**Background**

Camera crews and property filmmakers fly indoors and close to people, where open propellers are not accepted. They need a small guarded camera drone (a cinewhoop) that carries its own digital video link and, when wanted, an action camera. Drone shops and hire firms will sell it, ready built, and do the repairs.

**Goals**

- Four 3.5 inch propellers, guarded all round at the sides; at most 250 × 250 mm in plan.
- 385 g without battery and action camera, for less than 900 g at take-off.
- Carry a six-cell battery (22.2 V, up to 350 g) and a 160 g action camera together. Full thrust of at least 3.5 times the take-off weight, and 8 minutes of hover.
- Flight camera set by hand from level to at least 30° up.
- A 50 N knock on the guard's edge must neither break it nor push it into a propeller.
- A broken guard is replaced without soldering.
- Flight controller and video unit each reached by USB-C without opening the craft.

**Constraints**

- Battery plug: XT60, pulled off with up to 40 N.
- Action camera: standard three-prong mount, 3 mm prongs, 3.2 mm gaps, M5 bolt.
- Video set, already chosen: camera 20 mm wide, two M2 threads 5.2 mm apart in each side; transmitter 33.5 × 33.5 × 13 mm, 8 W, M2 holes on a 25.5 mm square; two antennas and their 1/4-36 SMA sockets.
- Dry weather, 0 to 45 °C, including waiting on the ground.
- 1,500 a year. Works cost at most €350 with the video set, tooling spread over three years.
- The maker has sheet-metal, turning, milling and printing machines, presses and an electronics bench. Casters, moulders, extruders, platers, spring makers, board makers and distributors supply it. It has no composites work and no source for it.

The designer's answer:

**What the craft must lift and survive**

1. *Load cases.* The target mass plus payload is 385 + 350 + 160 = 895 g. I size for 920 g, or 9.0 N, because the frame will come out heavy (decision 5). Thrust of 3.5 times that is 31.6 N, or 7.9 N a rotor. I load each motor seat with 9 N. At about 4 g the battery presses with 14 N and the action camera with 6.5 N. The plug pull is 40 N and the knock 50 N.

2. *Motors.* A 2006 outrunner of 1960 rpm/V gives 4.87 mN·m an amp. At its 17 A peak, less 0.55 A idle, that is 80 mN·m. With a 90 mm four-blade propeller of pitch 70, I expect 8.7 N at 32,700 rpm. Hover needs 2.26 N a rotor, so 80 × 2.26/8.7 = 21 mN·m, against 26 mN·m lasting. Drive is direct, and two 3 × 7 × 3 ball bearings carry each shaft.

**Rotors under the plate, in ducts**

3. *Pusher layout.* Motors on top would blow the wash onto the arms. Hung below, the propellers leave each 12 mm arm in the slower inflow, which helps hover time. They also sit low enough for rings and body to be one shallow moulding.

4. *Rotor spacing.* The 250 mm limit would allow motors 72.5 mm from each centre line. The rear arm's free length would then grow from 39 to about 61 mm, and it would bend nearly four times as far. I go inward until the electronics stop me. The main board is 48 mm across the sides that face the motors. Turned cornerwise, it ends 24 mm from the centre, 3.8 mm from the duct wall. Set square to the craft, its front and rear tabs, which reach 30 and 36.5 mm, would hit the ducts. This gives a 160 mm diagonal, 113.1 mm between neighbouring rotors, and a craft about 218 × 219 mm.

**One stiff plate, one soft guard**

5. *Main plate.* Carbon laminate is the lightest choice, but the maker can't cut or buy it. I take 7075-T6, 3.5 mm thick, pocketed 2.6 mm deep from below. A rear arm is then a channel with a 0.9 mm skin and about 31 mm⁴ of inertia. It lifts 9 × 39³/(3 × 71,000 × 31) = 0.08 mm at full thrust. The price is about 24 g over laminate. Front braces run on to two posts at the nose, so guard, plate and camera cage are tied together there.

6. *Guard.* Four separate rings would each need joints and screws. One polycarbonate moulding needs none between the rings, and at 4,500 pieces over three years the cost aim favours a mould over printing. The rings are 93 mm inside at the bottom, flaring to 100 mm at the lip. The closest part of a blade tip clears them by 1.9 mm. Below their rounded top edge the ring walls are 2.5 to 4 mm thick, thinnest behind the light strip. A millimetre more would add about 8 g (4 × 190 × 8.5 × 1 mm at 1.2 g/cm³) and roughly halve the rings' own bending. With the mass already over target, I left it out, and the rings are too weak for the knock, as the check shows. A shelf round the battery plug, 0.2 mm clear, steadies the tail in a knock.

**Electronics hung in the belly**

7. *Stack.* The top belongs to the battery, so board and transmitter hang from the plate on four 15 mm aluminium posts. The board floats on silicone grommets, squeezed 0.8 mm between a shoulder on each post and the transmitter. The inertial sensor then sits without play.

8. *Heat.* Each post takes 2 W from the transmitter at about 12 K/W, a drop of 24 K to the plate. Eighteen slots of 15 × 2 mm in the belly tub face the fins, and feet hold them 3 mm off the ground. There is no fan. Air is to enter there and leave through the motor-wire notches, drawn by the ducts.

9. *Wires.* Three wires from each motor are taped under its arm and soldered to the board's nearest edge. The battery leads lie in an open notch in the tail. Both lift out with the plate. Every lead that stays with the guard has a plug, and none goes to the belly cover.

**Cameras ahead, battery on top**

10. *Camera cage.* Two milled 6061 side plates stand 24 mm apart, with 2 mm for rubber on each side of the camera. Bent 2 mm sheet would cost less, but over the same rubber the camera screws' heads would stand 0.8 mm proud. In 4 mm plate they lie 1.2 mm below the surface. The lower screw is the pivot, and the upper runs in a 35° slot in the rubber. At 4 g the 16 g camera turns with only 0.63 N × 3.4 mm = 2 N·mm, which friction must hold.

11. *Action camera.* A TPU mount grips the two posts between the side plates and also houses the satellite module. Its bolt lies 5 mm behind the rear post, so its heel rests on the main plate and takes a share of the load.

12. *Battery.* A 4 mm bridge leaves a way 2 mm high for the 1.6 mm strap. Screws beneath the strap are countersunk flush. A rubber pad grips the pack.

**Making it**

- Guard and belly cover: polycarbonate, injection moulded, with 1° as the guard's usual draft and 3° where its mould's halves shut on each other at the notches. A slide forms the nose USB slot. The antenna holes lean 30°, so they are drilled.
- Main plate: holes and edge from above, then pockets and outline from below on pins in the shaft holes; anodised.
- Cage plates and strap bridge: milled 6061, anodised. Posts: turned 7075, anodised.
- Action mount and dipole clip: moulded TPU. Dampers: compression-moulded EPDM. Pad: die-cut EPDM.
- Boards: FR4, etched and populated.
- Bought: motors, propellers, video set, radio, satellite module, antennas, plugs, inserts and screws. The screws have nylon patches, since liquid thread lock cracks polycarbonate.

**Putting it together, and taking it apart**

1. Fit inserts, limiters, antenna sockets, nose port and light strip to the guard.
2. On the bench, fit press nuts, motors, radio, plug, top port and stack posts to the plate. Add the board and solder its wires.
3. Add bridge and pad. Build the cage aside, set it on the plate and fit the nose posts.
4. Screw on the transmitter, which squeezes the grommets.
5. Lower the plate into the guard and drive one tail and four side screws. Plug in four leads from below, then close the belly with five screws.
6. Fit antennas, then propellers, and thread the strap last.

With the strap taken out, a guard change reverses step 5: ten screws and four plugs. The new guard comes fitted as in step 1, and the antennas are screwed across.

**Check against the brief**

- Guarded 3.5 inch rotors within 250 × 250 mm: met, about 218 × 219 mm, with a closed ring 8.5 mm high round each propeller's tips.
- 385 g, and under 900 g at take-off: missed. I estimate 410 g and 920 g; the aluminium plate accounts for most of the excess. Laminate is ruled out and stiffer rings will add perhaps 5 to 10 g, so a question to the buyer: may the craft weigh about 420 g, with packs of at most 315 g when the action camera flies?
- Battery and action camera carried together, with thrust of 3.5 times the weight: expected 4 × 8.7/9.0 = 3.9, for a second or two only, as 68 A exceeds the plug's 60 A; to be tested.
- 8 minutes of hover: a 2.2 Ah pack used to 80 % at about 10 A gives 10.6 minutes. A 315 g pack, with a tenth less charge, gives about 9.5; to be tested.
- Camera from level to 30°: met, 0 to 35°. Holding friction is to be tested.
- 50 N knock: missed for blade contact. I estimate rubbing from about 23 N on a rear ring and 45 N on a front one. All four rings must grow thicker outward, the rear ones by more than decision 6's millimetre, as twice 23 N is still only 46 N; how much has to be worked out. I expect no breakage; to be tested.
- Guard change without soldering: met, as all four leads that stay with the guard unplug.
- USB-C: met, one port in the nose for the video unit, and one on top for the flight controller, for use with the battery off.
- Plug, action-camera and video interfaces: met, with an XT60 panel plug; 3 mm prongs (5.3 mm at the nut), 3.2 mm gaps and an M5 bolt; M2 camera screws 5.2 mm apart, transmitter posts on a 25.5 mm square and 6.5 mm holes for the two SMA sockets. The 40 N pull puts about 46 MPa in the tail, far below 7075's yield of about 500 MPa.
- 45 °C: to be tested on the first craft. The inertial sensor may reach its 85 °C limit, and the board depends on air drawn through the belly. In still air, at its full 5.6 W, I estimate 137 °C, over its chips' 125 °C, so a wait on the ground needs low power. Until the craft is armed, the video unit therefore sends at low power and the motors' bridges stay off; the test must include this wait at 45 °C. Before release, the temperatures of board and sensor have to be worked out for this wait and for hover; if they are too high, the belly needs larger slots or the board a heat path to the plate.
- Dry weather from 0 °C: the open belly suits dry use, and the plastics and rubbers stay tough at 0 °C. Hover time on a cold pack is to be tested.
- Cost: not costed. The one-piece guard, flat routed plate and simple turned posts serve it.

**Open points**

- The model that follows still has the thin rings. They hold up its release, and the guard's mould with it.
- The buyer's answer on mass and pack, the worked-out temperatures of board and sensor, and a works cost shown to be within €350, are also needed before release.

design.py (build123d, millimetres) builds the pieces and their assembly, and ends with product, the parts list, where each made piece names the folder of its shop programs. Part 1 of 3:

FILE: design.py
"""3.5 inch pusher cinewhoop. The nose points to -y and the craft's left side to +x."""

import functools
import math

from build123d import *


# Rotor layout and heights above the floor
WHEELBASE = 160
ARM = WHEELBASE / 2 / math.sqrt(2)
MOTORS = [(ARM, -ARM), (-ARM, -ARM), (-ARM, ARM), (ARM, ARM)]  # front left, front right, rear right, rear left
SPIN = [-1, 1, -1, 1]  # 1: anticlockwise from above
BLADE_AT = [31, 60, 50, 60]
RING_LOW, RING_TOP, DECK = 11, 19.5, 34.5
PLATE_T = 3.5
TOP = DECK + PLATE_T

# Screw holes and the countersinks of ISO 10642
M2, M25, M3 = 2, 2.5, 3
M2_CLEAR, M25_CLEAR, M3_CLEAR = 2.2, 2.7, 3.2
TAP_DRILL, PITCH = {M2: 1.6, M3: 2.5}, {M2: 0.4, M25: 0.45, M3: 0.5}
M2_SINK, M3_SINK = 4.5, 6.7
M25_SINK = 4  # a small head
M2_LOOSE = 2.4  # ISO 273 medium
PRESS_NUT_HOLE = 4.2  # self-clinching nut M3
INSERT_HOLE, INSERT_L, INSERT_DEEP = {M2: 3, M3: 4}, 4, 5.3  # heat-set inserts
LIMITER, FLANGE_D = (4.6, 10), 6.9  # knurled compression limiter for M3, and the head of ISO 7380-2
M2_NUT = (4, 1.6)  # ISO 4032
LEAD_IN = 0.3
M2_LENGTHS = {"Motor": 6, "Clip": 7, "Propeller": 8, "Cage": 8, "Foot": 8, "Camera": 6, "Nose USB": 4, "Belly": 6, "Transmitter": 14}

# Main plate
MOTOR_PCD = 12  # motor foot: 4 x M2 on 12
PAD_LOBE, PAD_BLEND, SHAFT_HOLE = 3.6, 3, 4.5
PLATE_EDGE, PLATE_CORNER = 0.4, 1.7
PLATE_SKIN = 0.9  # over the pockets of the underside
NOSE_POST, BRACE_TIP = (19.5, -100), 3.1
PLATE_NOSE, PLATE_SIDE, PLATE_NOTCH = -68, 33, 29
TAIL_SCREW = (0, 48.5)
SIDE_SCREW = (28.5, 10.5)
EAR_SCREW = (15, -34.5)
XT60_Y, XT60_SCREWS, XT60_PINS, XT60_BODY = 84, 20.8, 7.2, (15.8, 8)  # XT60E-M panel plug, with two M2.5 nuts
TOP_USB_Y, TOP_USB_SCREWS = -26, 17
USB_SHELL, USB_SLOT = (8.94, 3.26), (9.5, 3.8)  # USB-C receptacle
VENT_AT, VENT = (13, -21), (9, 3)
GPS_HOLE_Y, GPS_HOLE = -56, 7  # the plug of the satellite module's lead passes it
STACK = 25.5  # flight stack standard: 4 x M2 on a 25.5 square
STACK_R = STACK / math.sqrt(2)
STACK_POST_D, STACK_NECK_D, STACK_POST_L, STACK_THREAD = 5, 3.5, 15, 5.2

# Guard
WALL = 1.9
DUCT = [(46.5, RING_LOW), (47.5, 15.6), (50, RING_TOP), (51, TOP)]  # radius and height of the duct's face
RIM_LOW = dict(ring=49.5, waist=78.2, tail=91.7, inset=0.3)
RIM_TOP = dict(ring=53.1, waist=79.1, tail=92.6, inset=0)
RIM_EDGE = 1.2
HORN, HORN_R, HORN_BLEND, CHIN = (26.5, -105.2), 5, 9, 102.3
LIGHT_SEAT = dict(ring=49.3, waist=77.4, tail=90.9, inset=0.3)
LIGHT_STEP, LIGHT_W, LIGHT_T, LIGHT_FROM = 2, 1.5, 0.9, 40
HUMP_TOP, HUMP_EDGE, HUMP_FOOT, HUMP_ROUND = 37, 41.3, 63.5, 1
SMA_LEAN, SMA_ALONG, SMA_SEAT, SMA_HOLE = 30, 5, 10.5, 6.5  # SMA bulkhead, 1/4-36
SMA_D, SMA_AF, SMA_NUT, SMA_TIP, SMA_TAIL = 6.35, 8, 2.4, 9.5, 9
SPINE_FOOT, SPINE_EDGE, SPINE_END, TOWER_W, TOWER_R = -80, -66, 90.5, 36, 8
BAY, TAIL_BAY = [(20, -60), (20, -15), (29.1, -5.9), (29.1, 5.9), (20, 15), (20, 72)], 69  # openings under the plate
BODY_REACH = (38, 83.5, 30)  # half widths of the belly at nose, waist and tail
WIRE_NOTCH, WIRE_NOTCH_Z = 17, 29
TAIL_NOTCH, TAIL_NOTCH_Z = (71.5, 88.5), 30
LEAD_NOTCH, TAIL_BRIDGE = (39, 63), (43, 54)  # the battery leads lie on this bridge, either side of the tail screw
PLUG_PLAY, PLUG_SHELF = 0.2, (81, 92)  # a shelf round the battery plug holds the tail against knocks
SMA_KEY, SMA_KEY_H = SMA_AF + 0.15, 2.6  # between the pads that key the socket's hexagon
CAMERA_WAY_Y, CAMERA_WAY = -65.5, (5, 15)
NOSE_USB_Z = 15.2
NOSE_USB_SCREW = (7.8, -93)
BELLY_SCREWS = [(58, 0), (-58, 0), TAIL_SCREW]
INSERT_BOSS, POST_BOSS, USB_BOSS = {M2: 6, M3: 7}, 7.8, 5.4
POST_RIB, POST_RIB_AT = 4.6, (18, -102.9)  # it ties the post's boss to the chin
LIMITER_CORE = 3.8  # cored, then drilled for the limiter
DRAFT, SHUT_OFF = 1, 3  # the sides of a notch lean more, as the halves of the mould shut on each other there

# Belly cover
BELLY_WALL = 1.6
BELLY_Z = RING_LOW - BELLY_WALL
BELLY_FILLET, FOOT_ROUND = BELLY_WALL / 2, 1.2  # inside corners, and the edges of the feet, whose narrow toes take no more
TUB_HALF, TUB_FRONT, TUB_BACK, TUB_RAMP, TUB_FLARE, TUB_DUCT = 27, -26, 36.5, 8, 0.4, 46.9
TUB_Z = 3  # the feet hold the tub and its slots this far off the ground
FOOT, TOE_H = (64, 68, 80.5), 1.9  # from the centre: the heel, the end of the sole and the toe
VENT_W, VENT_PITCH, HEAD_ROOM = 2, 4.4, 5
TUB_VENT, TUB_VENTS = 15, 9
BOOT_BUTTON, BOOT_HOLE = (-7.6, -21.6), 3  # a pin reaches the main board's boot button through the tub
SIDE_VENTS = [(32, 24), (36.4, 18), (40.8, 14), (45.2, 11), (49.6, 9)]  # from the centre, and length

# What hangs under the plate
VTX, VTX_Z, VTX_SEAT = (33.5, 13), DECK - STACK_POST_L - 13, 3
VTX_PORT_Z, MMCX_D, MMCX_PINCH, MMCX_GRIP, MMCX_OUT = 2.6, 2.4, 0.01, 3, 5.5
VTX_PORTS = {"Transmitter": (6, 270, 5.5), "Nose": (4, 270, -5.5), "Camera": (6, 180, 5)}  # ways, the face, and the shift along it
ANTENNA_PORTS = [(0, -7), (90, 7)]
BEEPER_AT, BEEPER, RECEIVER_AT, RECEIVER = (8, 8), (9, 5), (-8, 4), (11, 16, 3)

# Camera cage, in side view (y, z)
CAGE_IN, CAGE_OUT, BROW_IN = 12, 16, 8
CAGE_EDGE, CAGE_EDGE_ENDS, CAGE_RUN_OUT = 2, (-49, -100), 6
CAGE_SLOPE = 20
BROW, BROW_Z, BROW_TAPER = (-78, 56.5), 54.3, (-79.5, -74)
CAGE_FRONT, CAGE_FOOT = -104, 22
FRONT_EAR_R, FRONT_EAR_T, REAR_EAR_R, REAR_EAR_T, EAR_BLEND = 4.5, 2.4, 5, 4, 2.2
CROSS_POSTS = [(-83.5, 52.3), (-55.5, 44.3)]
FOOT_SCREW, FOOT_SPACER, FOOT_SOCKET = (NOSE_POST[1], 27), 4.5, 3.4
CROSS_POST_D, CROSS_THREAD, HEAD_SEAT, HEAD_DEPTH = 3.5, 6, 4.2, 1.2
CAGE_SLOTS = [[(-76.8, 52.6), (-64, 48)], [(-83.5, 39), (-78.5, 44.6), (-74, 44.2)], [(-51.3, 41.2), (-50.3, 41.9)]]
CAGE_SLOT_W, CAGE_WEB = 2.2, 1.6
CAGE_SUNK, SLOT_BORDER = 0.5, 0.7
NOSE_POST_D, NOSE_POST_L, NOSE_THREAD, POST_CHAMFER = 5, DECK - RING_TOP, 4.7, 0.2

# Flight camera
PIVOT, TILT, TILT_MAX = (-91.5, 36.5), 18, 35
CAMERA_W, CAMERA_SCREWS, LENS_AHEAD, CAMERA_L = 20, 5.2, 10.5, 25.5  # 20 mm camera bay
WINDOW_R, DAMPER_FLANGE, DAMPER_OUT, DAMPER_SLOT, DAMPER_SQUEEZE = 2.4, 3.6, 13.6, 2.1, 0.08

# Action camera mount, drawn along the slope of the cage
MOUNT_Y, MOUNT_T, MOUNT_BACK, MOUNT_FRONT = -53, 6.5, 11, -36
PRONG_T, PRONG_GAP, PRONG_R, PRONG_H, NUT_PRONG, BOLT_HOLE = 3, 3.2, 7.5, 8.5, 5.3, 5.2  # action camera standard, M5
PLINTH, PLINTH_H = (22.4, 19.4), 0.8
NUT_AF, NUT_T = 8, 2.5  # ISO 4035 M5
MOUNT_GRIP, MOUNT_LIP = 0.2, 0.5  # how much the mount is tight a side, and how far its lips overhang
GPS_AT, GPS, MOUNT_CORED = -15.5, (15, 5), [(5.2, 5), (-5.6, 1.6)]

# Strap bridge, pad and strap
BRIDGE_Y, BRIDGE, BRIDGE_T, BRIDGE_FOOT = 6, 37, 4, 2
BRIDGE_SCREWS, LEG_W, LEG_RAMP, STRAP_WAY = 44.8, 9.4, 24.5, 30
PAD, PAD_T, PAD_CORNER = 35, 1.5, 6.5
STRAP_Y, STRAP_W, STRAP_T, STRAP_HALF, STRAP_TOP = 10.5, 20, 1.6, 34, 60

# Motor 2006, drawn down from its foot
BELL_D, BELL_TOP, BELL_CAP, BELL_END = 25, -4.5, -13.5, -16.5
STATOR_D, STATOR_TOP, STATOR_H, TEETH, MAGNETS, AIR_GAP = 20, -5.5, 6, 12, 14, 0.2
BEARING = (3, 7, 3)  # 683ZZ

# Motor wires under the arms
PHASE_WIRE_D, PHASE_WIRE_DROP = 1.6, 1  # 22 AWG, and how far their middles lie under the arm
TAPE_AT, TAPE, TAPE_T = 59, (8, 10), 0.2  # from the centre; along and across the arm
ARM_MIDDLE = [1.3, -1.3, 0, 0]  # how far each arm's middle lies to the left of the line to its motor

# Propeller; a blade's rows are radius, leading edge, trailing edge, thickness and angle, which from 16 outward follows a pitch of 70
PROP_D, BLADES = 90, 4
HUB_D, HUB_H = 9.6, 5.5
PROP_BORE, PROP_SCREWS = 1.5, 5  # T-mount
BLADE_ROWS = [(3.4, 3.1, -3.1, 3.2, 14), (6, 3.3, -3.5, 2.3, 27), (10, 4, -4.4, 1.7, 35), (16, 5.4, -6.2, 1.35, 35), (23, 6.6, -6.6, 1.2, 26), (31, 7, -5.8, 1, 20), (38, 6.8, -5.3, 0.85, 16),
              (42.5, 6.1, -5.2, 0.75, 15), (45.1, 3.8, -5.2, 0.6, 14)]
BLADE_CAMBER, BLADE_TAIL = 0.04, 0.25  # the camber as a share of the chord, and the thickness of the trailing edge

# Antennas
ANTENNA = dict(nut=5, sleeve=13.5, stem=32, head=56.5)
ANTENNA_HEAD = [(0, 4.4, 15), (3.5, 8.6, 20), (9, 9.3, 4), (14, 8.9, 19), (18.5, 4.8, 8)]  # height, radius, and half the angle of the four flats
DIPOLE_AT, DIPOLE_T, DIPOLE_ARM, DIPOLE_D = (74, 32.3), 42, 55, 1.8
DIPOLE_RISE, DIPOLE_SWEEP, DIPOLE_STUB, DIPOLE_BODY = 7.5, 2, 6, (4.4, 5)
CLIP_T, CLIP_W, CLIP_JAW, CLIP_SLIT, CLIP_FLARE = 1.2, 4.5, 2.2, 1, 2.4

# Boards
BOARD_Z, BOARD_T, BOARD_TURN, GROMMET_HOLE, GROMMET_LIP = 24.9, 1.6, 45, 4.6, 1.4
GROMMET_FLANGE = 6
GROMMET_SQUEEZE = (0.6, 0.2)  # of its long end by the transmitter, and of its lip by the post's shoulder
BOARD_HALF, BOARD_FRONT, BOARD_SIDE, BOARD_TAB, TAB_ROOT = 24, (8.5, -30), 27.5, (6.7, 36.5), 10.5
PHASE_PAD_R, PHASE_PITCH = 22.2, 4.8
BATTERY_PAD, BATTERY_HOLE = (3.6, 33.6), 2.4
WIRE_PITCH, DEBUG_ROW = 1.4, ((-23.1, 8.9), 45)
USB_BOARD_T, USB_SPACER = 1, 3
TOP_WIRE_Y, NOSE_WIRE_Y = -10, 7.6
NOSE_SOCKET = 9.2  # its mouth lies in the face of the chin, so that a plug goes home
NOSE_BOARD, NOSE_BOARD_Y, NOSE_BOARD_Z = (21, 13), -93.2, 12.55
SH_SET_BACK, SH_DEEP, SH_HIGH, SH_GRIP, SH_PINCH = 0.7, 4.25, 2.9, 2, 0.06  # JST SH, 1 mm pitch, top entry
# Ways, the side that it faces, and its shift along that edge. The USB lead's plug has a spare fifth way, so that it fits no other socket
SH_PORTS = {"Video": (6, 0, 0), "Receiver": (4, 180, -2.9), "Light": (2, 180, 3.9), "Satellite": (4, 270, -4.4), "Service": (5, 270, 4)}
SH_FACE = {0: BOARD_SIDE - SH_SET_BACK, 180: BOARD_SIDE - SH_SET_BACK, 270: -BOARD_FRONT[1] - SH_SET_BACK}
CAPACITOR, CAPACITOR_AT = (10, 16), (-5.6, 27.2)

UP = (Align.CENTER, Align.CENTER, Align.MIN)
DOWN = (Align.CENTER, Align.CENTER, Align.MAX)


def polar(r, degrees, about=(0, 0)):
    return about[0] + r * math.cos(math.radians(degrees)), about[1] + r * math.sin(math.radians(degrees))


def tan(degrees):
    return math.tan(math.radians(degrees))


def both_sides(*points):
    return [(side * p[0], *p[1:]) for p in points for side in (1, -1)]


def symmetric(half):
    """The corners of a whole outline from those of its +x half."""
    return half + [(-p[0], *p[1:]) for p in reversed(half) if p[0]]


def rounded(corners):
    """A face through corners (x, y) or (x, y, radius)."""
    area = sum(a[0] * b[1] - a[1] * b[0] for a, b in zip(corners, corners[1:] + corners[:1]))
    corners = corners if area > 0 else corners[::-1]
    points, ends, edges = [Vector(c[0], c[1]) for c in corners], [], []
    for k, (corner, p) in enumerate(zip(corners, points)):
        back, on = (points[k - 1] - p).normalized(), (points[(k + 1) % len(points)] - p).normalized()
        r, half = corner[2] if len(corner) > 2 else 0, math.radians(back.get_angle(on)) / 2
        ends.append((p + back * r / math.tan(half), p + (back + on).normalized() * r * (1 / math.sin(half) - 1), p + on * r / math.tan(half)))
    for (start, middle, end), following in zip(ends, ends[1:] + ends[:1]):
        if (end - start).length > 1e-6:
            edges.append(Edge.make_three_point_arc(start, middle, end))
        edges.append(Edge.make_line(end, following[0]))
    return Face(Wire(edges))


def cone(at, d, start, end, draft=DRAFT):
    """An upright boss or core pin, d across at height start, that widens toward height end."""
    wide = d / 2 + abs(end - start) * tan(draft)
    radii = (d / 2, wide) if end > start else (wide, d / 2)
    return Solid.make_cone(*radii, abs(end - start), Plane((*at, min(start, end))))


def band(width, start, end, r=0):
    """A rectangle on the centre line, between two values of y."""
    return rounded(symmetric([(width / 2, start, r), (width / 2, end, r)]))


def side_view(x):
    return Plane.YZ.offset(x)


# ---------------------------------------------------------------- main plate

PAD_SCREWS = [polar(MOTOR_PCD / 2, 90 * k) for k in range(4)]
MOTOR_SCREWS = [(x + u, y + v) for x, y in MOTORS for u, v in PAD_SCREWS]
STACK_SCREWS = [polar(STACK_R, 90 * k) for k in range(4)]
SIDE_SCREWS = both_sides(SIDE_SCREW, (SIDE_SCREW[0], -SIDE_SCREW[1]))
LEG_SCREWS = [(x, BRIDGE_Y + y) for x, y in both_sides((BRIDGE_SCREWS / 2, -BRIDGE_SCREWS / 2), (BRIDGE_SCREWS / 2, BRIDGE_SCREWS / 2))]
PRESS_NUTS = LEG_SCREWS + both_sides(EAR_SCREW)
PLUG_SCREWS, USB_SCREWS = both_sides((XT60_SCREWS / 2, XT60_Y)), both_sides((TOP_USB_SCREWS / 2, TOP_USB_Y))
PLATE_SUNK = USB_SCREWS + STACK_SCREWS + SIDE_SCREWS
TAIL_SLOTS = [[(4.7, 68.5, 1.1), (4.7, 64.5, 1.1), (6.5, 62, 1.1), (8.3, 64.5, 1.1), (8.3, 68.5, 1.1), (6.5, 71, 1.1)],
              [(3.6, 59.6, 0.9), (3.6, 53, 2), (5.3, 50, 2), (5.3, 45.3, 2), (8.4, 41.2, 0.9), (9.8, 43, 0.9), (7.5, 49.5, 4), (7.3, 55.2, 2)]]
# The pockets of the +x half: middle, root of the tail, front arm, rear arm and nose
POCKETS = [[(1.3, -14.4), (16, -14.4), (19.4, -11.6), (25, -11.6), (25, -3.3), (14.7, -3.3, 2.6), (14.7, 3.3, 2.6), (25, 3.3), (25, 19, 4), (17, 24.6, 4), (1.3, 24.6), (1.3, 21), (3.6, 19.8),
            (3.6, 16), (1.3, 14)],
           [(1.3, 31), (11.4, 31), (9.4, 39), (1.3, 41.5)],
           [(17, -21.4), (28.6, -21.4), (52.4, -46.8), (48.6, -50.8), (39, -40.2, 14), (19.8, -39.8), (19.8, -31, 4), (17, -28.6)],
           [(36.6, 32), (51.2, 46.5), (46.7, 51), (33.2, 36.6)],
           [(1.3, -51.3), (4.8, -53.4, 3), (4.8, -58.6, 3), (1.3, -60.7), (1.3, -65.8), (12.8, -65.8), (12.8, -40.4), (10.2, -37.6, 3), (10.2, -29.6), (1.3, -29.6)]]
TAIL_POCKET = symmetric([(2.1, 54), (2.1, 61, 4), (3.2, 64, 4), (3.2, 78)])


def mirrored_pairs(outlines):
    return [rounded([(side * x, y, r) for x, y, r in corners]) for corners in outlines for side in (1, -1)]


def plate_pockets():
    """They leave a rim, ribs and a pad round each screw.."""
    *pairs, tail = [[(*corner, PLATE_CORNER)[:3] for corner in pocket] for pocket in (*POCKETS, TAIL_POCKET)]
    return [*mirrored_pairs(pairs), rounded(tail)]


@functools.cache
def plate_sketch():
    """The routed outline with its windows."""
    lobe = MOTOR_PCD / 2 + PAD_LOBE
    end, root = PAD_LOBE - 0.4, PAD_LOBE + 0.5
    pad = [(end, -lobe, end - 0.05), (root, -root, PAD_BLEND), (lobe, -end, end - 0.05), (lobe, end, end - 0.05), (root, root, PAD_BLEND), (end, lobe, end - 0.05)]
    tip = [(*polar(BRACE_TIP * math.sqrt(2), a, NOSE_POST), BRACE_TIP - 0.05) for a in (184, 274)]
    window = [(15, PLATE_NOSE, 3), (15, -42.5, 14), (38, -42.5, 12), (46.3, -53, 12), (46.3, -64.5, 12)]
    front = [(ARM + x, y - ARM, r) for x, y, r in [(-4.2, -lobe, 6), *pad, (-1, lobe, PLATE_CORNER)]]
    rear = [(ARM + x, ARM + y, r) for x, y, r in [(-0.9, -lobe, PLATE_CORNER), *pad, (-end, lobe, end - 0.05), (-root, root, PAD_BLEND), (-lobe, end, end - 0.05), (-lobe, -0.9, PLATE_CORNER)]]
    waist = [(PLATE_SIDE, -22, 14), (PLATE_SIDE, -5.5, 1.5), (PLATE_NOTCH, -1.5, PLATE_CORNER), (PLATE_NOTCH, 1.5, PLATE_CORNER), (PLATE_SIDE, 5.5, 1.5), (PLATE_SIDE, 23, 14)]
    tail = [(26, 33.8, 8), (14.5, 33.8, 8), (11, 63, 26), (20.8, 80, 10), (14.5, 92.6, 8), (0, 90.6, 20)]
    with BuildSketch() as plate:
        add(rounded(symmetric(window + tip + front + waist + rear + tail)))
        with Locations((0, XT60_Y)):
            RectangleRounded(XT60_BODY[0] + 2 * PLUG_PLAY, XT60_BODY[1] + 2 * PLUG_PLAY, 0.9, mode=Mode.SUBTRACT)
        with Locations((0, TOP_USB_Y)):
            SlotOverall(*USB_SLOT, mode=Mode.SUBTRACT)
        with Locations(*both_sides(VENT_AT)):
            SlotOverall(*VENT, rotation=90, mode=Mode.SUBTRACT)
        add(mirrored_pairs(TAIL_SLOTS), mode=Mode.SUBTRACT)
    return plate.sketch


def sharp(sketch, vertex):
    """Whether the outline turns a corner at this vertex."""
    p = Vector(vertex)
    ways = [e % end for e in sketch.edges() for end in (0, 1) if (e @ end - p).length < 1e-4]
    return ways[0].cross(ways[1]).length > 0.02


def make_main_plate():
    with BuildPart() as plate:
        extrude(plate_sketch(), -PLATE_T)
        chamfer(plate.faces().sort_by(Axis.Z)[-1].outer_wire().edges(), PLATE_EDGE)
        with BuildSketch(Plane.XY.offset(-PLATE_T)):
            add(plate_pockets())
        extrude(amount=PLATE_T - PLATE_SKIN, mode=Mode.SUBTRACT)
        for places, d in ((MOTOR_SCREWS, M2_CLEAR), (MOTORS, SHAFT_HOLE), (both_sides(NOSE_POST), M2_CLEAR), (PRESS_NUTS, PRESS_NUT_HOLE), ([(0, GPS_HOLE_Y)], GPS_HOLE)):
            with Locations(*places):
                Hole(d / 2)
        for places, d, sink in ((PLATE_SUNK, M2_CLEAR, M2_SINK), (PLUG_SCREWS, M25_CLEAR, M25_SINK), ([TAIL_SCREW], M3_CLEAR, M3_SINK)):
            with Locations(*places):
                CounterSinkHole(d / 2, sink / 2, counter_sink_angle=90)
    return plate.part


# ---------------------------------------------------------------- guard

BODY_INSERTS = [*(Pos(*p, DECK) for p in SIDE_SCREWS), *(Pos(*p, RING_LOW) * Rot(180, 0, 0) for p in BELLY_SCREWS)]


def hollow_radius(apex, across, r):
    """Radius of the concave arc between two circles of radius r, each across from the line of symmetry, whose apex lies so far beyond their centres."""
    return (apex ** 2 + across ** 2 - r ** 2) / (2 * (r - apex))


def guard_outline(z, ring, waist, tail, inset):
    """The guard's plan at height z: a chain of tangent arcs from the chin round the horn, front ring, waist and rear ring to the tail."""
    horn, front, rear = Vector(HORN), Vector(ARM, -ARM), Vector(ARM, ARM)
    chin_r = hollow_radius(CHIN + HORN[1], HORN[0], HORN_R)
    waist_r, tail_r = hollow_radius(waist - ARM, ARM, ring), hollow_radius(tail - ARM, ARM, ring)
    a, b, span = HORN_R - inset + HORN_BLEND, ring + HORN_BLEND, (front - horn).length
    blend = horn + (front - horn).normalized().rotate(Axis.Z, -math.degrees(math.acos((a * a + span * span - b * b) / (2 * a * span)))) * a
    half = [(horn, HORN_R - inset), (blend, -HORN_BLEND), (front, ring), (Vector(waist + waist_r, 0), -waist_r), (rear, ring)]
    chain = [(Vector(0, -CHIN - chin_r), -chin_r - inset), *half, (Vector(0, tail + tail_r), -tail_r), *((Vector(-c.X, c.Y), r) for c, r in reversed(half))]
    touch = [c + (d - c).normalized() * abs(r) for (c, r), (d, _) in zip(chain, chain[1:] + chain[:1])]
    arcs = [Edge.make_tangent_arc(touch[k - 1], (touch[k - 1] - c).rotate(Axis.Z, math.copysign(90, r)).normalized(), touch[k]) for k, (c, r) in enumerate(chain)]
    return Face(Wire(arcs)).moved(Pos(0, 0, z))


def ducts(wall=0):
    """The air ways of the four rotors, grown by a wall."""
    low, middle, lip, high = [(r + wall, z) for r, z in DUCT]
    with BuildPart() as duct:
        with BuildSketch(Plane.XZ):
            with BuildLine():
                Polyline(lip, high, (0, high[1]), (0, RING_LOW - 2), (low[0] - 0.1, RING_LOW - 2), low)
                ThreePointArc(low, middle, lip)
            make_face()
        revolve(axis=Axis.Z)
    return [Pos(x, y) * Rot(0, 0, math.degrees(math.atan2(y, x))) * duct.part for x, y in MOTORS]


def seat_point(along, wall=0):
    """A point (x, z) on the antenna's seat, down the slope from the hump's edge."""
    return polar(wall, 270 - SMA_LEAN, polar(along, -SMA_LEAN, (HUMP_EDGE, HUMP_TOP)))


def fuselage(wall=0):
    """The raised cross between the ducts: side humps, spine and tail tower, less a wall."""
    base = RING_TOP - WALL / 2 - wall
    knee, foot = seat_point(SMA_SEAT, wall), HUMP_FOOT - 1.5 * wall
    hump = [(foot + RING_TOP - base, base), (knee[0] - 0.2 * wall, knee[1] + 0.1 * wall), (HUMP_EDGE - 0.3 * wall, HUMP_TOP - wall)]
    hump += [(PLATE_SIDE + 1.5 * wall, HUMP_TOP - wall), (PLATE_SIDE, DECK - wall)] if wall else []
    ramp = (SPINE_EDGE - SPINE_FOOT) / (DECK - RING_TOP)
    spine = [(SPINE_FOOT + 1.4 * wall - ramp * (RING_TOP - base), base), (SPINE_EDGE + 0.5 * wall, DECK - wall), (TAIL_BAY, DECK - wall), (TAIL_BAY, base)]
    with BuildPart() as cross:
        extrude(Plane.XZ * rounded(symmetric(hump)), 25, both=True)
        extrude(Plane.YZ * rounded(spine), 30, both=True)
        with BuildSketch(Plane.XY.offset(base)):
            with Locations((0, SPINE_END - wall)):
                RectangleRounded(TOWER_W - 2 * wall, SPINE_END - TAIL_BAY + 1 - wall, TOWER_R - wall, align=(Align.CENTER, Align.MAX))
        extrude(amount=DECK - base, taper=DRAFT)
    return cross.part


def body_plan(less):
    """How far the hollow and its cover reach between the rings.."""
    nose, side, tail = (reach - less for reach in BODY_REACH)
    return symmetric([(nose, -115), (nose, -30), (side, -30), (side, 30), (tail, 30), (tail, 100)])


def guard_room(wall=WALL):
    """The hollow of the guard, open below and through the deck.."""
    def plan(z, more):
        return guard_outline(z, DUCT[0][0] - 0.5, LIGHT_SEAT["waist"] - 0.7 * wall - more, LIGHT_SEAT["tail"] - 0.7 * wall - more, wall + more)

    with BuildPart() as room:
        loft([plan(RING_LOW - 1, 0), plan(RING_TOP - wall, 0.2)], ruled=True)
        extrude(Plane.XY.offset(RING_LOW - 1) * rounded(body_plan(wall + 2)), RING_TOP - RING_LOW + 1, taper=DRAFT, mode=Mode.INTERSECT)
        add(fuselage(wall))
        extrude(Plane.XY.offset(DECK - WALL - 0.5) * rounded(symmetric(BAY)), WALL + 0.5)
        add(ducts(wall), mode=Mode.SUBTRACT)
    return room.part


def guard_notches():
    """Ways through the top of the walls for the motor wires, the battery plug and its leads, the dipole and the camera's lead.."""
    with BuildPart() as notches:
        with BuildSketch(Plane.XY.offset(WIRE_NOTCH_Z)):
            with PolarLocations(WHEELBASE / 2 - DUCT[-1][0], 4, 45):
                Rectangle(12, WIRE_NOTCH)
        extrude(amount=TOP - WIRE_NOTCH_Z, taper=-SHUT_OFF)
        with BuildSketch(Plane.XY.offset(TAIL_NOTCH_Z)):
            add([band(TOWER_W + 4, *TAIL_NOTCH), band(TOWER_W - 10, *LEAD_NOTCH)])
        extrude(amount=TOP - TAIL_NOTCH_Z, taper=-SHUT_OFF)
        with BuildSketch(Plane.XY.offset(RING_TOP + 3)):
            with Locations((0, CAMERA_WAY_Y)):
                RectangleRounded(*CAMERA_WAY, 1.5)
        extrude(amount=TOP - RING_TOP - 3, taper=-SHUT_OFF)
    return notches.part


def light_band(z, out):
    """The plan of the light strip's way round the rings, from their seat outward."""
    with BuildSketch(Plane.XY.offset(z)) as way:
        add(guard_outline(0, **{k: v - out if k == "inset" else v + out for k, v in LIGHT_SEAT.items()}))
        add(guard_outline(0, **LIGHT_SEAT), mode=Mode.SUBTRACT)
        with Locations((0, -ARM)):
            Rectangle(2 * LIGHT_FROM, 2 * ARM, align=(Align.CENTER, Align.MAX), mode=Mode.SUBTRACT)
    return way.sketch


def sma_place(side):
    x, z = seat_point(SMA_ALONG)
    return Pos(side * x, 0, z) * Rot(0, side * SMA_LEAN, 0)


def nose_slot(length):
    """The USB-C opening, from just inside the nose wall forward."""
    with BuildPart() as slot:
        with BuildSketch(Plane.XZ.offset(CHIN - WALL - 1)):
            with Locations((0, NOSE_USB_Z)):
                SlotOverall(*USB_SLOT)
        extrude(amount=length, taper=-DRAFT)
    return slot.part


def guard_bosses():
    """Screw bosses that hang from the decks.."""
    under = RING_TOP - WALL / 2
    *sides, tail = BELLY_SCREWS
    boss, floor = INSERT_BOSS[M2], DECK - INSERT_DEEP - 1.2
    return [*(cone(p, POST_BOSS, RING_LOW, under) for p in both_sides(NOSE_POST)), *(cone(p, POST_RIB, RING_LOW, under) for p in both_sides(POST_RIB_AT)),
            *(cone(p, USB_BOSS, NOSE_BOARD_Z + USB_BOARD_T, under) for p in both_sides(NOSE_USB_SCREW)),
            *(cone(p, boss, RING_LOW, DECK) & fuselage(WALL / 2).fuse(cone(p, 2 * boss, 0, under)) for p in sides),
            cone(tail, boss, RING_LOW, TAIL_NOTCH_Z - WALL / 2, 0.6), *(cone(p, boss, floor, DECK) for p in SIDE_SCREWS)]


def guard_webs():
    """What spans between the duct walls: the tail's bridge, the shelf round the battery plug, and the pads that key the antenna sockets.."""
    (x0, z0), (x1, z1) = (seat_point(SMA_ALONG + end, WALL / 2) for end in (-2.5, 4.5))
    drop = (SMA_KEY_H + WALL / 2) / math.cos(math.radians(SMA_LEAN))
    key = [(x0 - 1.5, z0), (x0, z0), (x1, z1), (x1 - 0.2, z1 - drop + 0.1), (x0 - 1.3, z0 - drop + 0.75)]
    with BuildPart() as webs:
        with BuildSketch(Plane.XY.offset(TAIL_NOTCH_Z)):
            add([band(TOWER_W, *TAIL_BRIDGE), band(TOWER_W, *PLUG_SHELF)])
            with Locations((0, XT60_Y)):
                Rectangle(XT60_BODY[0] + 2 * PLUG_PLAY, XT60_BODY[1] + 2 * PLUG_PLAY, mode=Mode.SUBTRACT)
        extrude(amount=-WALL)
        add(fuselage(WALL / 2), mode=Mode.INTERSECT)
        for side, hand in ((1, 1), (1, -1), (-1, 1), (-1, -1)):
            extrude(Plane.XZ.offset(hand * SMA_KEY / 2) * rounded([(side * x, z) for x, z in key]), SMA_AF / 2, dir=(0, -hand, 0))
        add(ducts(WALL / 2), mode=Mode.SUBTRACT)
    return webs.part


def superstructure():
    """The fuselage between the ducts, the edges of its humps rounded."""
    (lip, _), (high, _) = DUCT[2:]
    lean = math.degrees(math.atan2(high - lip, TOP - RING_TOP))
    with BuildPart() as upper:
        add(fuselage())
        add([cone(m, 2 * lip, RING_TOP - WALL, TOP, lean) for m in MOTORS], mode=Mode.SUBTRACT)
        tops = [f for f in upper.faces().filter_by(GeomType.PLANE) if f.normal_at().Z > 0.3 and f.center().Z > RING_TOP and abs(f.center().Z - DECK) > 0.01 and abs(f.center().Y) < 1]
        fillet([e for f in tops for e in f.edges() if e.geom_type != GeomType.LINE and abs(e.center().X) > PLATE_NOTCH - 6], HUMP_ROUND)
    return upper.part


@functools.cache
def guard_moulding():
    """The guard as it leaves the mould."""
    seat = symmetric([(PLATE_SIDE + 0.3, -30), (PLATE_SIDE + 0.3, -5), (PLATE_NOTCH + 0.5, -1.2), (PLATE_NOTCH + 0.5, 1.2), (PLATE_SIDE + 0.3, 5), (PLATE_SIDE + 0.3, 30)])
    with BuildPart() as guard:
        loft([guard_outline(RING_LOW, **RIM_LOW), guard_outline(RING_TOP, **RIM_TOP)], ruled=True)
        fillet(guard.edges().group_by(Axis.Z)[-1], RIM_EDGE)
        add(ducts(), mode=Mode.SUBTRACT)
        add(superstructure())
        extrude(Plane.XY.offset(DECK) * rounded(seat), PLATE_T, taper=-DRAFT, mode=Mode.SUBTRACT)
        extrude(light_band(RING_LOW, 2.5), LIGHT_STEP, mode=Mode.SUBTRACT)
        add(guard_room(), mode=Mode.SUBTRACT)
        add(guard_bosses())
        add(guard_notches(), mode=Mode.SUBTRACT)
        add([*guard_webs().solids(), cone(TAIL_SCREW, INSERT_BOSS[M3], DECK, TAIL_NOTCH_Z - WALL / 2)])
        add(nose_slot(6), mode=Mode.SUBTRACT)
        with Locations((-LIGHT_SEAT["waist"], 0, RING_LOW)):  # way for the light strip's lead
            Box(8, 3, LIGHT_STEP, align=UP, mode=Mode.SUBTRACT)
        add([cone(p, LIMITER_CORE, RING_TOP, RING_LOW) for p in both_sides(NOSE_POST)], mode=Mode.SUBTRACT)
        for size, places in ((M3, [Pos(*TAIL_SCREW, DECK)]), (M2, BODY_INSERTS)):
            with Locations(*places):
                CounterSinkHole(INSERT_HOLE[size] / 2, INSERT_HOLE[size] / 2 + LEAD_IN, INSERT_DEEP, 90)
        with Locations(*[(*p, NOSE_BOARD_Z + USB_BOARD_T) for p in both_sides(NOSE_USB_SCREW)]):
            Hole(INSERT_HOLE[M2] / 2, 3.8)
    return guard.part


def make_guard():
    with BuildPart() as guard:
        add(guard_moulding())
        with Locations(sma_place(1), sma_place(-1)):
            Hole(SMA_HOLE / 2, WALL + 0.5)
        with Locations(*[(*p, RING_TOP) for p in both_sides(NOSE_POST)]):
            CounterSinkHole(LIMITER[0] / 2, LIMITER[0] / 2 + LEAD_IN, RING_TOP - RING_LOW, 90)
    return guard.part


# ---------------------------------------------------------------- belly cover

def belly_pods(wall=0):
    """The transmitter's tub and the four feet, or with a wall their hollows; all their edges are rounded."""
    heel, sole, toe = FOOT
    top = BELLY_Z + wall + 1
    waist_r = hollow_radius(LIGHT_SEAT["waist"] - ARM, ARM, LIGHT_SEAT["ring"])
    rise, tip = (BELLY_Z - TOE_H) / (toe - sole), toe - 1.6 * wall
    air_ways = [cone(m, 2 * (TUB_DUCT + wall), RING_LOW + 1, -1, 2) for m in MOTORS]
    with BuildPart() as foot:
        profile = [(heel - 1 + wall, top), (heel + wall, wall), (sole - 0.3 * wall, wall), (tip, rise * (tip + 0.3 * wall - sole) + wall), (tip + 0.2, top)]
        extrude(Plane.XZ * rounded(profile), 20, both=True)
        add([cone((LIGHT_SEAT["waist"] + waist_r, 0), 2 * (waist_r + wall + 0.3), top, -1, 2), *air_ways], mode=Mode.SUBTRACT)
        fillet(foot.edges() - foot.faces().sort_by(Axis.Z)[-1].edges(), BELLY_FILLET if wall else FOOT_ROUND)
    with BuildPart() as pods:
        floor, front, back, half = TUB_Z + wall, TUB_FRONT + 0.5 * wall, TUB_BACK - wall, TUB_HALF - wall
        ramp = TUB_RAMP * (top - floor) / (BELLY_Z - TUB_Z)
        extrude(Plane.YZ * rounded([(front - ramp, top), (front, floor), (back, floor), (back + TUB_FLARE, top)]), 2 * TUB_HALF, both=True)
        extrude(Plane.XZ * rounded(symmetric([(half, floor), (half + TUB_FLARE, top)])), 2 * TUB_BACK, both=True, mode=Mode.INTERSECT)
        add(air_ways, mode=Mode.SUBTRACT)
        fillet(pods.edges() - pods.faces().sort_by(Axis.Z)[-1].edges(), BELLY_FILLET + BELLY_WALL - wall)
        with PolarLocations(0, 4):
            add(foot.part)
    return pods.part


@functools.cache
def make_belly_cover():
    """Tub and feet run into the plate with a fillet; their mouths stay square, as the guard's walls seat beside them."""
    with BuildPart() as cover:
        with BuildSketch(Plane.XY.offset(BELLY_Z)):
            add(rounded(body_plan(-2)))
        extrude(amount=BELLY_WALL)
        add(belly_pods())
        underside = cover.faces().filter_by(Plane.XY).filter_by_position(Axis.Z, BELLY_Z - 0.1, BELLY_Z + 0.1)[0]
        fillet([edge for root in underside.inner_wires() for edge in root.edges()], BELLY_FILLET)
        with BuildSketch():
            add(guard_outline(0, **{**LIGHT_SEAT, "inset": 1.3}))
            add(rounded(body_plan(0)), mode=Mode.INTERSECT)
            with Locations(*MOTORS):
                Circle(DUCT[0][0], mode=Mode.SUBTRACT)
        extrude(amount=RING_TOP, both=True, mode=Mode.INTERSECT)
        add(belly_pods(BELLY_WALL), mode=Mode.SUBTRACT)
        with BuildSketch(Plane.XY.offset(RING_LOW)):  # collars that locate the cover on the guard's bosses
            with Locations(*BELLY_SCREWS[:2]):
                Circle(INSERT_BOSS[M2] / 2 + 1.5)
                Circle(INSERT_BOSS[M2] / 2 + 0.3, mode=Mode.SUBTRACT)
        extrude(amount=1.2)
        with BuildSketch(Plane.XY.offset(TUB_Z)):  # cooling slots under the transmitter
            with GridLocations(TUB_VENT + 4, VENT_PITCH, 2, TUB_VENTS):
                SlotOverall(TUB_VENT, VENT_W)
            with Locations(BOOT_BUTTON):
                Circle(BOOT_HOLE / 2)
        extrude(amount=BELLY_WALL, mode=Mode.SUBTRACT)
        with BuildSketch(Plane.XY.offset(BELLY_Z)):  # and beside the tub
            for x, length in both_sides(*SIDE_VENTS):
                with Locations((x, 0)):
                    SlotOverall(length, VENT_W, rotation=90)
        extrude(amount=BELLY_WALL, mode=Mode.SUBTRACT)
        for places, d in ((both_sides(NOSE_POST), LIMITER[0] + 0.4), (BELLY_SCREWS, M2_LOOSE), (both_sides(NOSE_USB_SCREW), HEAD_ROOM)):
            with Locations(*[(*p, RING_LOW) for p in places]):
                Hole(d / 2, BELLY_WALL)
    return cover.part


# ---------------------------------------------------------------- camera cage

def cage_top(y):
    """Height of the cage's sloping back."""
    return BROW[1] - (y - BROW[0]) * tan(CAGE_SLOPE)


NECK_Y = BROW[0] + (BROW[1] - TOP - REAR_EAR_T) / tan(CAGE_SLOPE)
CAGE_CREST = [(EAR_SCREW[1] + REAR_EAR_R + 1, TOP + REAR_EAR_T), (NECK_Y, TOP + REAR_EAR_T, 8), (*BROW, 5), (-88.5, BROW[1] - 0.4, 4), (CAGE_FRONT, 41, 9), (CAGE_FRONT, CAGE_FOOT, 3)]
CAGE_KEEL = [(-96.5, CAGE_FOOT, 3), (-92, 28.5, 4), (-77.5, 30.5, 4), (PLATE_NOSE - 1.5, TOP, 3), (EAR_SCREW[1] + REAR_EAR_R + 1, TOP)]
BROW_UNDER = [(-70, BROW_Z), (-70, 60), (-97, 60), (-97, 51), (-90.5, 51, 1), (-87.2, BROW_Z, 1.2)]
CAGE_POCKET = [(-79.5, 53.9, 1.3), (-60, 47.6, 1.3), (-60, 40, 1.3), (-72, 40, 2), (-79, 34.5, 2), (-85.6, 36, 1.3), (-85.6, 42, 2), (-79.5, 48.5, 2)]
CAGE_PANEL = [(-84.6, 37.8, 1.3), (-78.5, 44.6, 1.3), (-72.6, 45.2, 3), (-63.6, 39.7, 1.3), (-70.6, 39.7, 4), (-78.3, 32.4, 2), (-84.6, 31.6, 1.3)]


def window_sketch(r):
    """The three-cornered window round the camera's pivot and the arc of its second screw; the arc's middle lies along +y."""
    ends = [polar(CAMERA_SCREWS, 90 + side * TILT_MAX / 2) for side in (-1, 1)]
    with BuildSketch() as window:
        with BuildLine():
            Polyline(ends[1], (0, 0), ends[0])
            RadiusArc(ends[0], ends[1], -CAMERA_SCREWS)
        make_face()
        offset(amount=r)
    return window.sketch


def cage_window():
    return Pos(*PIVOT) * Rot(0, 0, -TILT_MAX / 2) * window_sketch(WINDOW_R)


def cage_slots(border=0):
    with BuildSketch() as slots:
        for line in CAGE_SLOTS:
            for a, b in zip(line, line[1:]):
                SlotCenterPoint(((a[0] + b[0]) / 2, (a[1] + b[1]) / 2), b, CAGE_SLOT_W + 2 * border)
    return slots.sketch


def cage_recesses():
    """The sunk border of each slot, and the sunk panel under the bent one."""
    with BuildSketch() as recesses:
        add([cage_slots(SLOT_BORDER), rounded(CAGE_PANEL)])
    return recesses.sketch


def ear_plans():
    """The front and rear ears in plan, each blended into a length of the side plate."""
    plans = []
    for (x, y), r, (start, end) in ((NOSE_POST, FRONT_EAR_R, (CAGE_FRONT, -91)), (EAR_SCREW, REAR_EAR_R, (-44, EAR_SCREW[1]))):
        with BuildSketch() as ear:
            add(rounded([(CAGE_IN, start - 6), (CAGE_OUT, start - 6), (CAGE_OUT, end), (CAGE_IN, end)]))
            with Locations((x, y)):
                Circle(r)
            fillet([v for v in ear.vertices() if abs(math.dist((v.X, v.Y), (x, y)) - r) < 1e-3 and sharp(ear.sketch, v)], EAR_BLEND)
        plans.append(ear.sketch)
    return plans


def crest_path():
    """The length of the cage's outline (y, z) whose outer edge is rounded, from the neck over the brow, with an arc at each end that lets the rounding run out."""
    rear, front = CAGE_EDGE_ENDS
    outline = rounded(CAGE_CREST + CAGE_KEEL).outer_wire()
    crest = Wire((outline & rounded([(front, TOP + 2), (rear, TOP + 2), (rear, 60), (front, 60)])).edges())
    ends = [(crest @ 0, -(crest % 0)), (crest @ 1, crest % 1)]
    return Wire([*crest.edges(), *(JernArc(at, way, CAGE_RUN_OUT, math.copysign(50, way.X), mode=Mode.PRIVATE).edge() for at, way in ends)])


def crest_rounding():
    path = side_view(CAGE_OUT) * crest_path()
    start, way = path @ 0, path % 0
    up = way.cross(Vector(1, 0, 0))
    up, r = up if up.Z > 0 else -up, CAGE_EDGE

    def at(x, out):
        return start + Vector(x, 0, 0) + up * out

    with BuildPart() as rounding:
        with BuildLine() as section:
            Polyline(at(0.02, -r), at(1, -r), at(1, 1), at(-r, 1), at(-r, 0.02))
            ThreePointArc(at(-r, 0.02), at(r * (math.sqrt(0.5) - 1), r * (math.sqrt(0.5) - 1)), at(0.02, -r))
        sweep(Face(section.wire()), path)
    return rounding.part


@functools.cache
def make_cage_plate_left():
    profile = rounded(CAGE_CREST + CAGE_KEEL)
    front_ear, rear_ear = ear_plans()
    with BuildPart() as ears:
        extrude(Plane.XY.offset(TOP) * front_ear, FRONT_EAR_T)
        extrude(Plane.XY.offset(TOP) * rear_ear, REAR_EAR_T)
        extrude(side_view(0) * profile, 30, mode=Mode.INTERSECT)
    with BuildPart() as brow:
        extrude(side_view(BROW_IN) * profile, CAGE_IN - BROW_IN)
        extrude(side_view(BROW_IN) * rounded(BROW_UNDER), CAGE_IN - BROW_IN, mode=Mode.INTERSECT)
        extrude(rounded([(BROW_IN, BROW_TAPER[0]), (CAGE_IN, BROW_TAPER[1]), (CAGE_IN, -60), (BROW_IN, -60)]), 60, mode=Mode.SUBTRACT)
    with BuildPart() as cage:
        extrude(side_view(CAGE_IN) * profile, CAGE_OUT - CAGE_IN)
        add(crest_rounding(), mode=Mode.SUBTRACT)
        with Locations((0, EAR_SCREW[1], 0)):
            Box(60, 20, 120, align=(Align.CENTER, Align.MIN, Align.CENTER), mode=Mode.SUBTRACT)
        add([ears.part, brow.part])
        extrude(side_view(CAGE_IN) * rounded(CAGE_POCKET), CAGE_OUT - CAGE_IN - CAGE_WEB, mode=Mode.SUBTRACT)
        extrude(side_view(CAGE_OUT) * cage_recesses(), CAGE_SUNK, dir=(-1, 0, 0), mode=Mode.SUBTRACT)
        for opening in (cage_window(), cage_slots()):
            extrude(side_view(CAGE_IN) * opening, CAGE_OUT - CAGE_IN + 0.5, dir=(1, 0, 0), mode=Mode.SUBTRACT)
        with Locations(*[side_view(CAGE_OUT).location * Pos(*p) for p in CROSS_POSTS]):
            CounterBoreHole(M2_CLEAR / 2, HEAD_SEAT / 2, HEAD_DEPTH, CAGE_OUT - CAGE_IN)
        with Locations(side_view(CAGE_OUT).location * Pos(*FOOT_SCREW)):
            Hole(M2 / 2, CAGE_OUT - CAGE_IN)
        with Locations((*NOSE_POST, TOP + FRONT_EAR_T)):
            CounterSinkHole(M2_CLEAR / 2, M2_SINK / 2, FRONT_EAR_T, 90)
        with Locations((*EAR_SCREW, TOP + REAR_EAR_T)):
            CounterSinkHole(M3_CLEAR / 2, M3_SINK / 2, REAR_EAR_T, 90)
    return cage.part


def make_cage_plate_right():
    with BuildPart() as cage:
        add(make_cage_plate_left())
        mirror(about=Plane.YZ, mode=Mode.REPLACE)
    return cage.part


CROSS_POST = (CROSS_POST_D, 2 * CAGE_IN, [(M2, CROSS_THREAD)] * 2)
UPRIGHT_POST = (NOSE_POST_D, NOSE_POST_L, [(M3, NOSE_THREAD), (M2, NOSE_THREAD)])
STACK_POST = (STACK_POST_D, STACK_POST_L, [(M2, STACK_THREAD)] * 2)
STACK_NECK = (STACK_NECK_D, STACK_POST_L - (DECK - BOARD_Z - BOARD_T - GROMMET_LIP))


def post(d, length, threads, neck=None):
    """A standoff along z from 0, with a blind tapped hole (size, depth) in each end; neck: the diameter and length of a thinner lower end."""
    with BuildPart() as standoff:
        Cylinder(d / 2, length, align=UP)
        if neck:
            add(ring(neck[0], d, 0, neck[1]), mode=Mode.SUBTRACT)
        rims = standoff.edges().filter_by(GeomType.CIRCLE).sort_by(Axis.Z)
        chamfer([rims[0], rims[-1]], POST_CHAMFER)
        for z, (size, depth) in zip((0, length), threads):
            with Locations((0, 0, z)):
                Hole(size / 2, depth)
                Hole(TAP_DRILL[size] / 2, depth + 1.5 * PITCH[size])
    return standoff.part


def make_cross_post():
    return post(*CROSS_POST)


def make_stack_post():
    """It carries the main board's grommet on its neck and the transmitter on its end, whose heat it leads to the plate.."""
    return post(*STACK_POST, STACK_NECK)


def make_nose_post():
    """Its plain cross hole, on the +x side, goes loosely over the tip of the screw in the cage's foot."""
    with BuildPart() as standoff:
        add(post(*UPRIGHT_POST))
        with Locations(side_view(NOSE_POST_D / 2).location * Pos(0, FOOT_SCREW[1] - RING_TOP)):
            Hole(M2_LOOSE / 2, FOOT_SOCKET)
    return standoff.part

def make_camera_damper():
    """Its flange is squeezed against the camera's side, at z = 0; its plug enters the cage's window."""
    with BuildPart() as damper:
        extrude(Plane.XY.offset(-DAMPER_SQUEEZE) * window_sketch(DAMPER_FLANGE), CAGE_IN - CAMERA_W / 2 + DAMPER_SQUEEZE)
        extrude(window_sketch(WINDOW_R), DAMPER_OUT - CAMERA_W / 2)
        chamfer(damper.edges().group_by(Axis.Z)[-1], 0.3)
        Hole(DAMPER_SLOT / 2)
        with BuildSketch():
            SlotArc(Edge.make_circle(CAMERA_SCREWS, start_angle=90 - TILT_MAX / 2, end_angle=90 + TILT_MAX / 2), DAMPER_SLOT)
        extrude(amount=DAMPER_OUT, both=True, mode=Mode.SUBTRACT)
    return damper.part


MOUNT_PLACE = Pos(0, MOUNT_Y, cage_top(MOUNT_Y)) * Rot(-CAGE_SLOPE, 0, 0)
MOUNT_POSTS = [tuple((MOUNT_PLACE.inverse() * Pos(0, y, z)).position)[1:] for y, z in CROSS_POSTS]
NUT_SEAT = PRONG_T / 2 + PRONG_GAP + NUT_PRONG - MOUNT_LIP - NUT_T


def mount_cores():
    """What the side cores form: the post holes, the bolt hole and the nut's pocket with its lip."""
    with BuildPart() as cores:
        with BuildSketch(Plane.YZ):
            with Locations(*MOUNT_POSTS):
                Circle(CROSS_POST_D / 2 - MOUNT_GRIP)
            with Locations((0, PRONG_H)):
                Circle(BOLT_HOLE / 2)
        extrude(amount=CAGE_IN + 1, both=True)
        for less, length in ((MOUNT_GRIP, NUT_T), (MOUNT_LIP, CAGE_IN + 1 - NUT_SEAT)):
            with BuildSketch(side_view(NUT_SEAT)):
                with Locations((0, PRONG_H)):
                    RegularPolygon(NUT_AF / 2 - less, 6, major_radius=False)
            extrude(amount=length)
    return cores.part


def mount_pockets():
    """The pocket of the satellite module, and two that keep the walls even.."""
    with BuildPart() as pockets:
        with BuildSketch(Plane.XY.offset(GPS[1] - MOUNT_T)):
            with Locations((0, GPS_AT)):
                RectangleRounded(GPS[0] - 2 * MOUNT_GRIP, GPS[0] - 2 * MOUNT_GRIP, 0.5)
        extrude(amount=-GPS[1] - 1, taper=-0.5)
        with BuildSketch(Plane.XY.offset(-2.5)):
            for y, wide in MOUNT_CORED:
                with Locations((0, y)):
                    RectangleRounded(GPS[0] + 2, wide, 0.7)
        extrude(amount=-MOUNT_T, taper=-DRAFT)
    return pockets.part


@functools.cache
def mount_body():
    """Its heel is pressed onto the main plate, and two barbs keep the satellite module in."""
    brow, plate = (v / math.cos(math.radians(CAGE_SLOPE)) for v in (BROW[0] - MOUNT_Y, TOP - MOUNT_GRIP - cage_top(MOUNT_Y)))
    heel = [((-MOUNT_T - plate) / tan(CAGE_SLOPE), -MOUNT_T), (MOUNT_BACK, plate + MOUNT_BACK * tan(CAGE_SLOPE))]
    barb = [(GPS[0] / 2 - MOUNT_LIP, -MOUNT_T), (GPS[0] / 2 + 2, -MOUNT_T), (GPS[0] / 2 + 1.8, -MOUNT_T - 1.2), (GPS[0] / 2 + 0.2, -MOUNT_T - 1.2)]
    side = [(MOUNT_BACK, 0, 1), (brow, 0, 5), (MOUNT_FRONT, -4, 0.6), (MOUNT_FRONT, -6.7), (-33.5, -8.6, 1), (-30, -8.6, 2), (-26, -MOUNT_T, 2), *heel]
    plan = symmetric([(BROW_IN - 0.2, MOUNT_FRONT - 1), (BROW_IN - 0.2, -26.4, 2), (CAGE_IN - 0.1, -20.6, 2), (CAGE_IN - 0.1, 6, 2), (CAGE_IN - 2.5, MOUNT_BACK + 1)])
    outer = PRONG_T / 2 + PRONG_GAP
    with BuildPart() as mount:
        extrude(Plane.YZ * rounded(side), CAGE_IN, both=True)
        extrude(rounded(plan), 12, both=True, mode=Mode.INTERSECT)
        with BuildSketch():
            RectangleRounded(*PLINTH, 3)
        extrude(amount=PLINTH_H, taper=20)
        for x, thick in ((-outer - PRONG_T, PRONG_T), (-PRONG_T / 2, PRONG_T), (outer, NUT_PRONG)):
            with BuildSketch(side_view(x)):
                add(rounded([(-PRONG_R - 0.6, -1), (PRONG_R + 0.6, -1), (PRONG_R, PRONG_H + PRONG_R, PRONG_R), (-PRONG_R, PRONG_H + PRONG_R, PRONG_R)]))
            extrude(amount=thick)
        add(mount_pockets(), mode=Mode.SUBTRACT)
        for hand in (1, -1):
            extrude(Plane.XZ.offset(-GPS_AT) * rounded([(hand * x, z) for x, z in barb]), GPS[0] / 4, both=True)
    return mount.part


def make_action_mount():
    with BuildPart() as mount:
        add(mount_body())
        add(mount_cores(), mode=Mode.SUBTRACT)
    return mount.part


# ---------------------------------------------------------------- battery seat

def bridge_sketch():
    with BuildSketch() as bridge:
        Rectangle(BRIDGE, BRIDGE)
        for angle in (45, -45):
            SlotCenterToCenter(BRIDGE_SCREWS * math.sqrt(2), LEG_W, rotation=angle)
        fillet([v for v in bridge.vertices() if sharp(bridge.sketch, v)], 3)
    return bridge.sketch


def make_strap_bridge():
    drop = BRIDGE_T - BRIDGE_FOOT
    with BuildPart() as step:
        extrude(Plane.XZ * rounded([(LEG_RAMP, BRIDGE_T), (LEG_RAMP + drop, BRIDGE_FOOT), (40, BRIDGE_FOOT), (40, BRIDGE_T)]), LEG_W, both=True)
    with BuildPart() as bridge:
        extrude(bridge_sketch(), BRIDGE_T)
        with PolarLocations(0, 4, 45):
            add(step.part, mode=Mode.SUBTRACT)
        Box(60, STRAP_WAY, BRIDGE_FOOT, align=UP, mode=Mode.SUBTRACT)
        with GridLocations(BRIDGE_SCREWS, BRIDGE_SCREWS, 2, 2):
            Hole(M3_CLEAR / 2)
    return bridge.part


PAD_QUARTER = [(0, 3 - PAD / 2, 1), (3.5, -PAD / 2, 1), (PAD / 2 - PAD_CORNER, -PAD / 2, 2), (PAD / 2, PAD_CORNER - PAD / 2, 2)]
PAD_OUTLINE = symmetric(PAD_QUARTER + [(x, -y, r) for x, y, r in reversed(PAD_QUARTER)])
PAD_BAR = symmetric([(8.5, 12.3, 1), (13, 7.5, 0.6), (6.5, 4.8, 0.6), (5, 8.6, 0.6)])
PAD_DART = [(4.6, 0, 0.6), (9.6, -2.3, 0.6), (11.4, -1.2, 0.6), (11.4, 1.2, 0.6), (9.6, 2.3, 0.6)]
PAD_WINDOWS = [[(side * x, side * y, r) for x, y, r in window] for window in (PAD_BAR, PAD_DART) for side in (1, -1)]


def make_battery_pad():
    with BuildPart() as pad:
        with BuildSketch():
            add(rounded(PAD_OUTLINE))
            add([rounded(window) for window in PAD_WINDOWS], mode=Mode.SUBTRACT)
        extrude(amount=PAD_T)
    return pad.part


def strap_loop(side, top, bottom):
    """The slack strap's outline, moved in by so much at the sides, the top and the bottom."""
    half = [(STRAP_HALF + 2.6 - 1.2 * side, bottom, 6.5 - side), (STRAP_HALF - 6 - 0.6 * side, STRAP_TOP - TOP - 5 - top, 16 - side), (0, STRAP_TOP - TOP + 0.8 - top, 70)]
    return Plane.XZ * rounded(symmetric(half))


def make_strap():
    with BuildPart() as strap:
        extrude(strap_loop(0, 0, 0), STRAP_W / 2, both=True)
        extrude(strap_loop(1.5 * STRAP_T, 1.7 * STRAP_T, STRAP_T), STRAP_W / 2, both=True, mode=Mode.SUBTRACT)
    return strap.part


def make_strap_ribbon():
    """The woven ribbon that is sewn along the strap's back."""
    with BuildPart() as ribbon:
        extrude(strap_loop(-0.4, -0.4, 0), STRAP_W / 4 + 0.5, both=True)
        extrude(strap_loop(0, 0, 0), STRAP_W, both=True, mode=Mode.SUBTRACT)
        split(bisect_by=Plane.XY.offset(6))
    return ribbon.part


def make_strap_buckle():
    with BuildPart() as buckle:
        with BuildSketch(Plane.XY.offset(STRAP_T)):
            with Locations((BRIDGE / 2 + 6.5, -0.9)):
                RectangleRounded(9, STRAP_W + 2, 2.4)
                RectangleRounded(5.4, STRAP_W - 1.6, 0.6, mode=Mode.SUBTRACT)
        extrude(amount=1.8)
        fillet(buckle.edges().filter_by(Plane.XY), 0.6)
    return buckle.part


# ---------------------------------------------------------------- propellers

def blade_section(r, lead, trail, thick, angle, spin):
    """A cambered aerofoil of the NACA four-digit thickness; the round leading edge is the higher one."""
    chord = (lead - trail) / math.cos(math.radians(angle))

    def at(s, face):
        y = lead + (trail - lead) * s
        half = 5 * thick * (0.2969 * math.sqrt(s) - 0.126 * s - 0.3516 * s ** 2 + 0.2843 * s ** 3 - 0.1036 * s ** 4) + BLADE_TAIL / 2 * s ** 2
        return Vector(r, spin * y, y * tan(angle) + (4 * BLADE_CAMBER * chord * s * (1 - s) + face * half) / math.cos(math.radians(angle)))

    steps = [k / 6 for k in range(7)]
    return Wire([*(Edge.make_spline([at(u * u, face) for u in steps], parameters=steps) for face in (1, -1)), Edge.make_line(at(1, 1), at(1, -1))])


def propeller(spin):
    """Drawn about the middle of its hub."""
    with BuildPart() as blade:
        add(Solid.make_loft([blade_section(*row, spin) for row in BLADE_ROWS]))
        Cylinder(PROP_D / 2, 20, mode=Mode.INTERSECT)
    with BuildPart() as prop:
        Cylinder(HUB_D / 2, HUB_H)
        with PolarLocations(0, BLADES):
            add(blade.part)
        with PolarLocations(PROP_SCREWS / 2, 2, 45):
            Hole(M2 / 2 + 0.05)
        Hole(PROP_BORE / 2)
    return prop.part


def make_propeller_cw():
    return propeller(-1)


def make_propeller_ccw():
    return propeller(1)


# ---------------------------------------------------------------- dipole clip

def dipole_arm(side):
    """Where an arm leaves the dipole's T, with z along the arm; the left arm is lifted to its clip."""
    return Pos(side * DIPOLE_T / 2, *DIPOLE_AT) * Rot(0, 0, -side * DIPOLE_SWEEP) * Rot(0, side * (90 - DIPOLE_RISE * (side > 0)), 0)


CLIP_PLACE = Pos(ARM, ARM + MOTOR_PCD / 2, TOP)
CLIP_EYE = CLIP_PLACE.inverse() * dipole_arm(1) * Pos(0, 0, (ARM - DIPOLE_T / 2) / math.cos(math.radians(DIPOLE_RISE)))
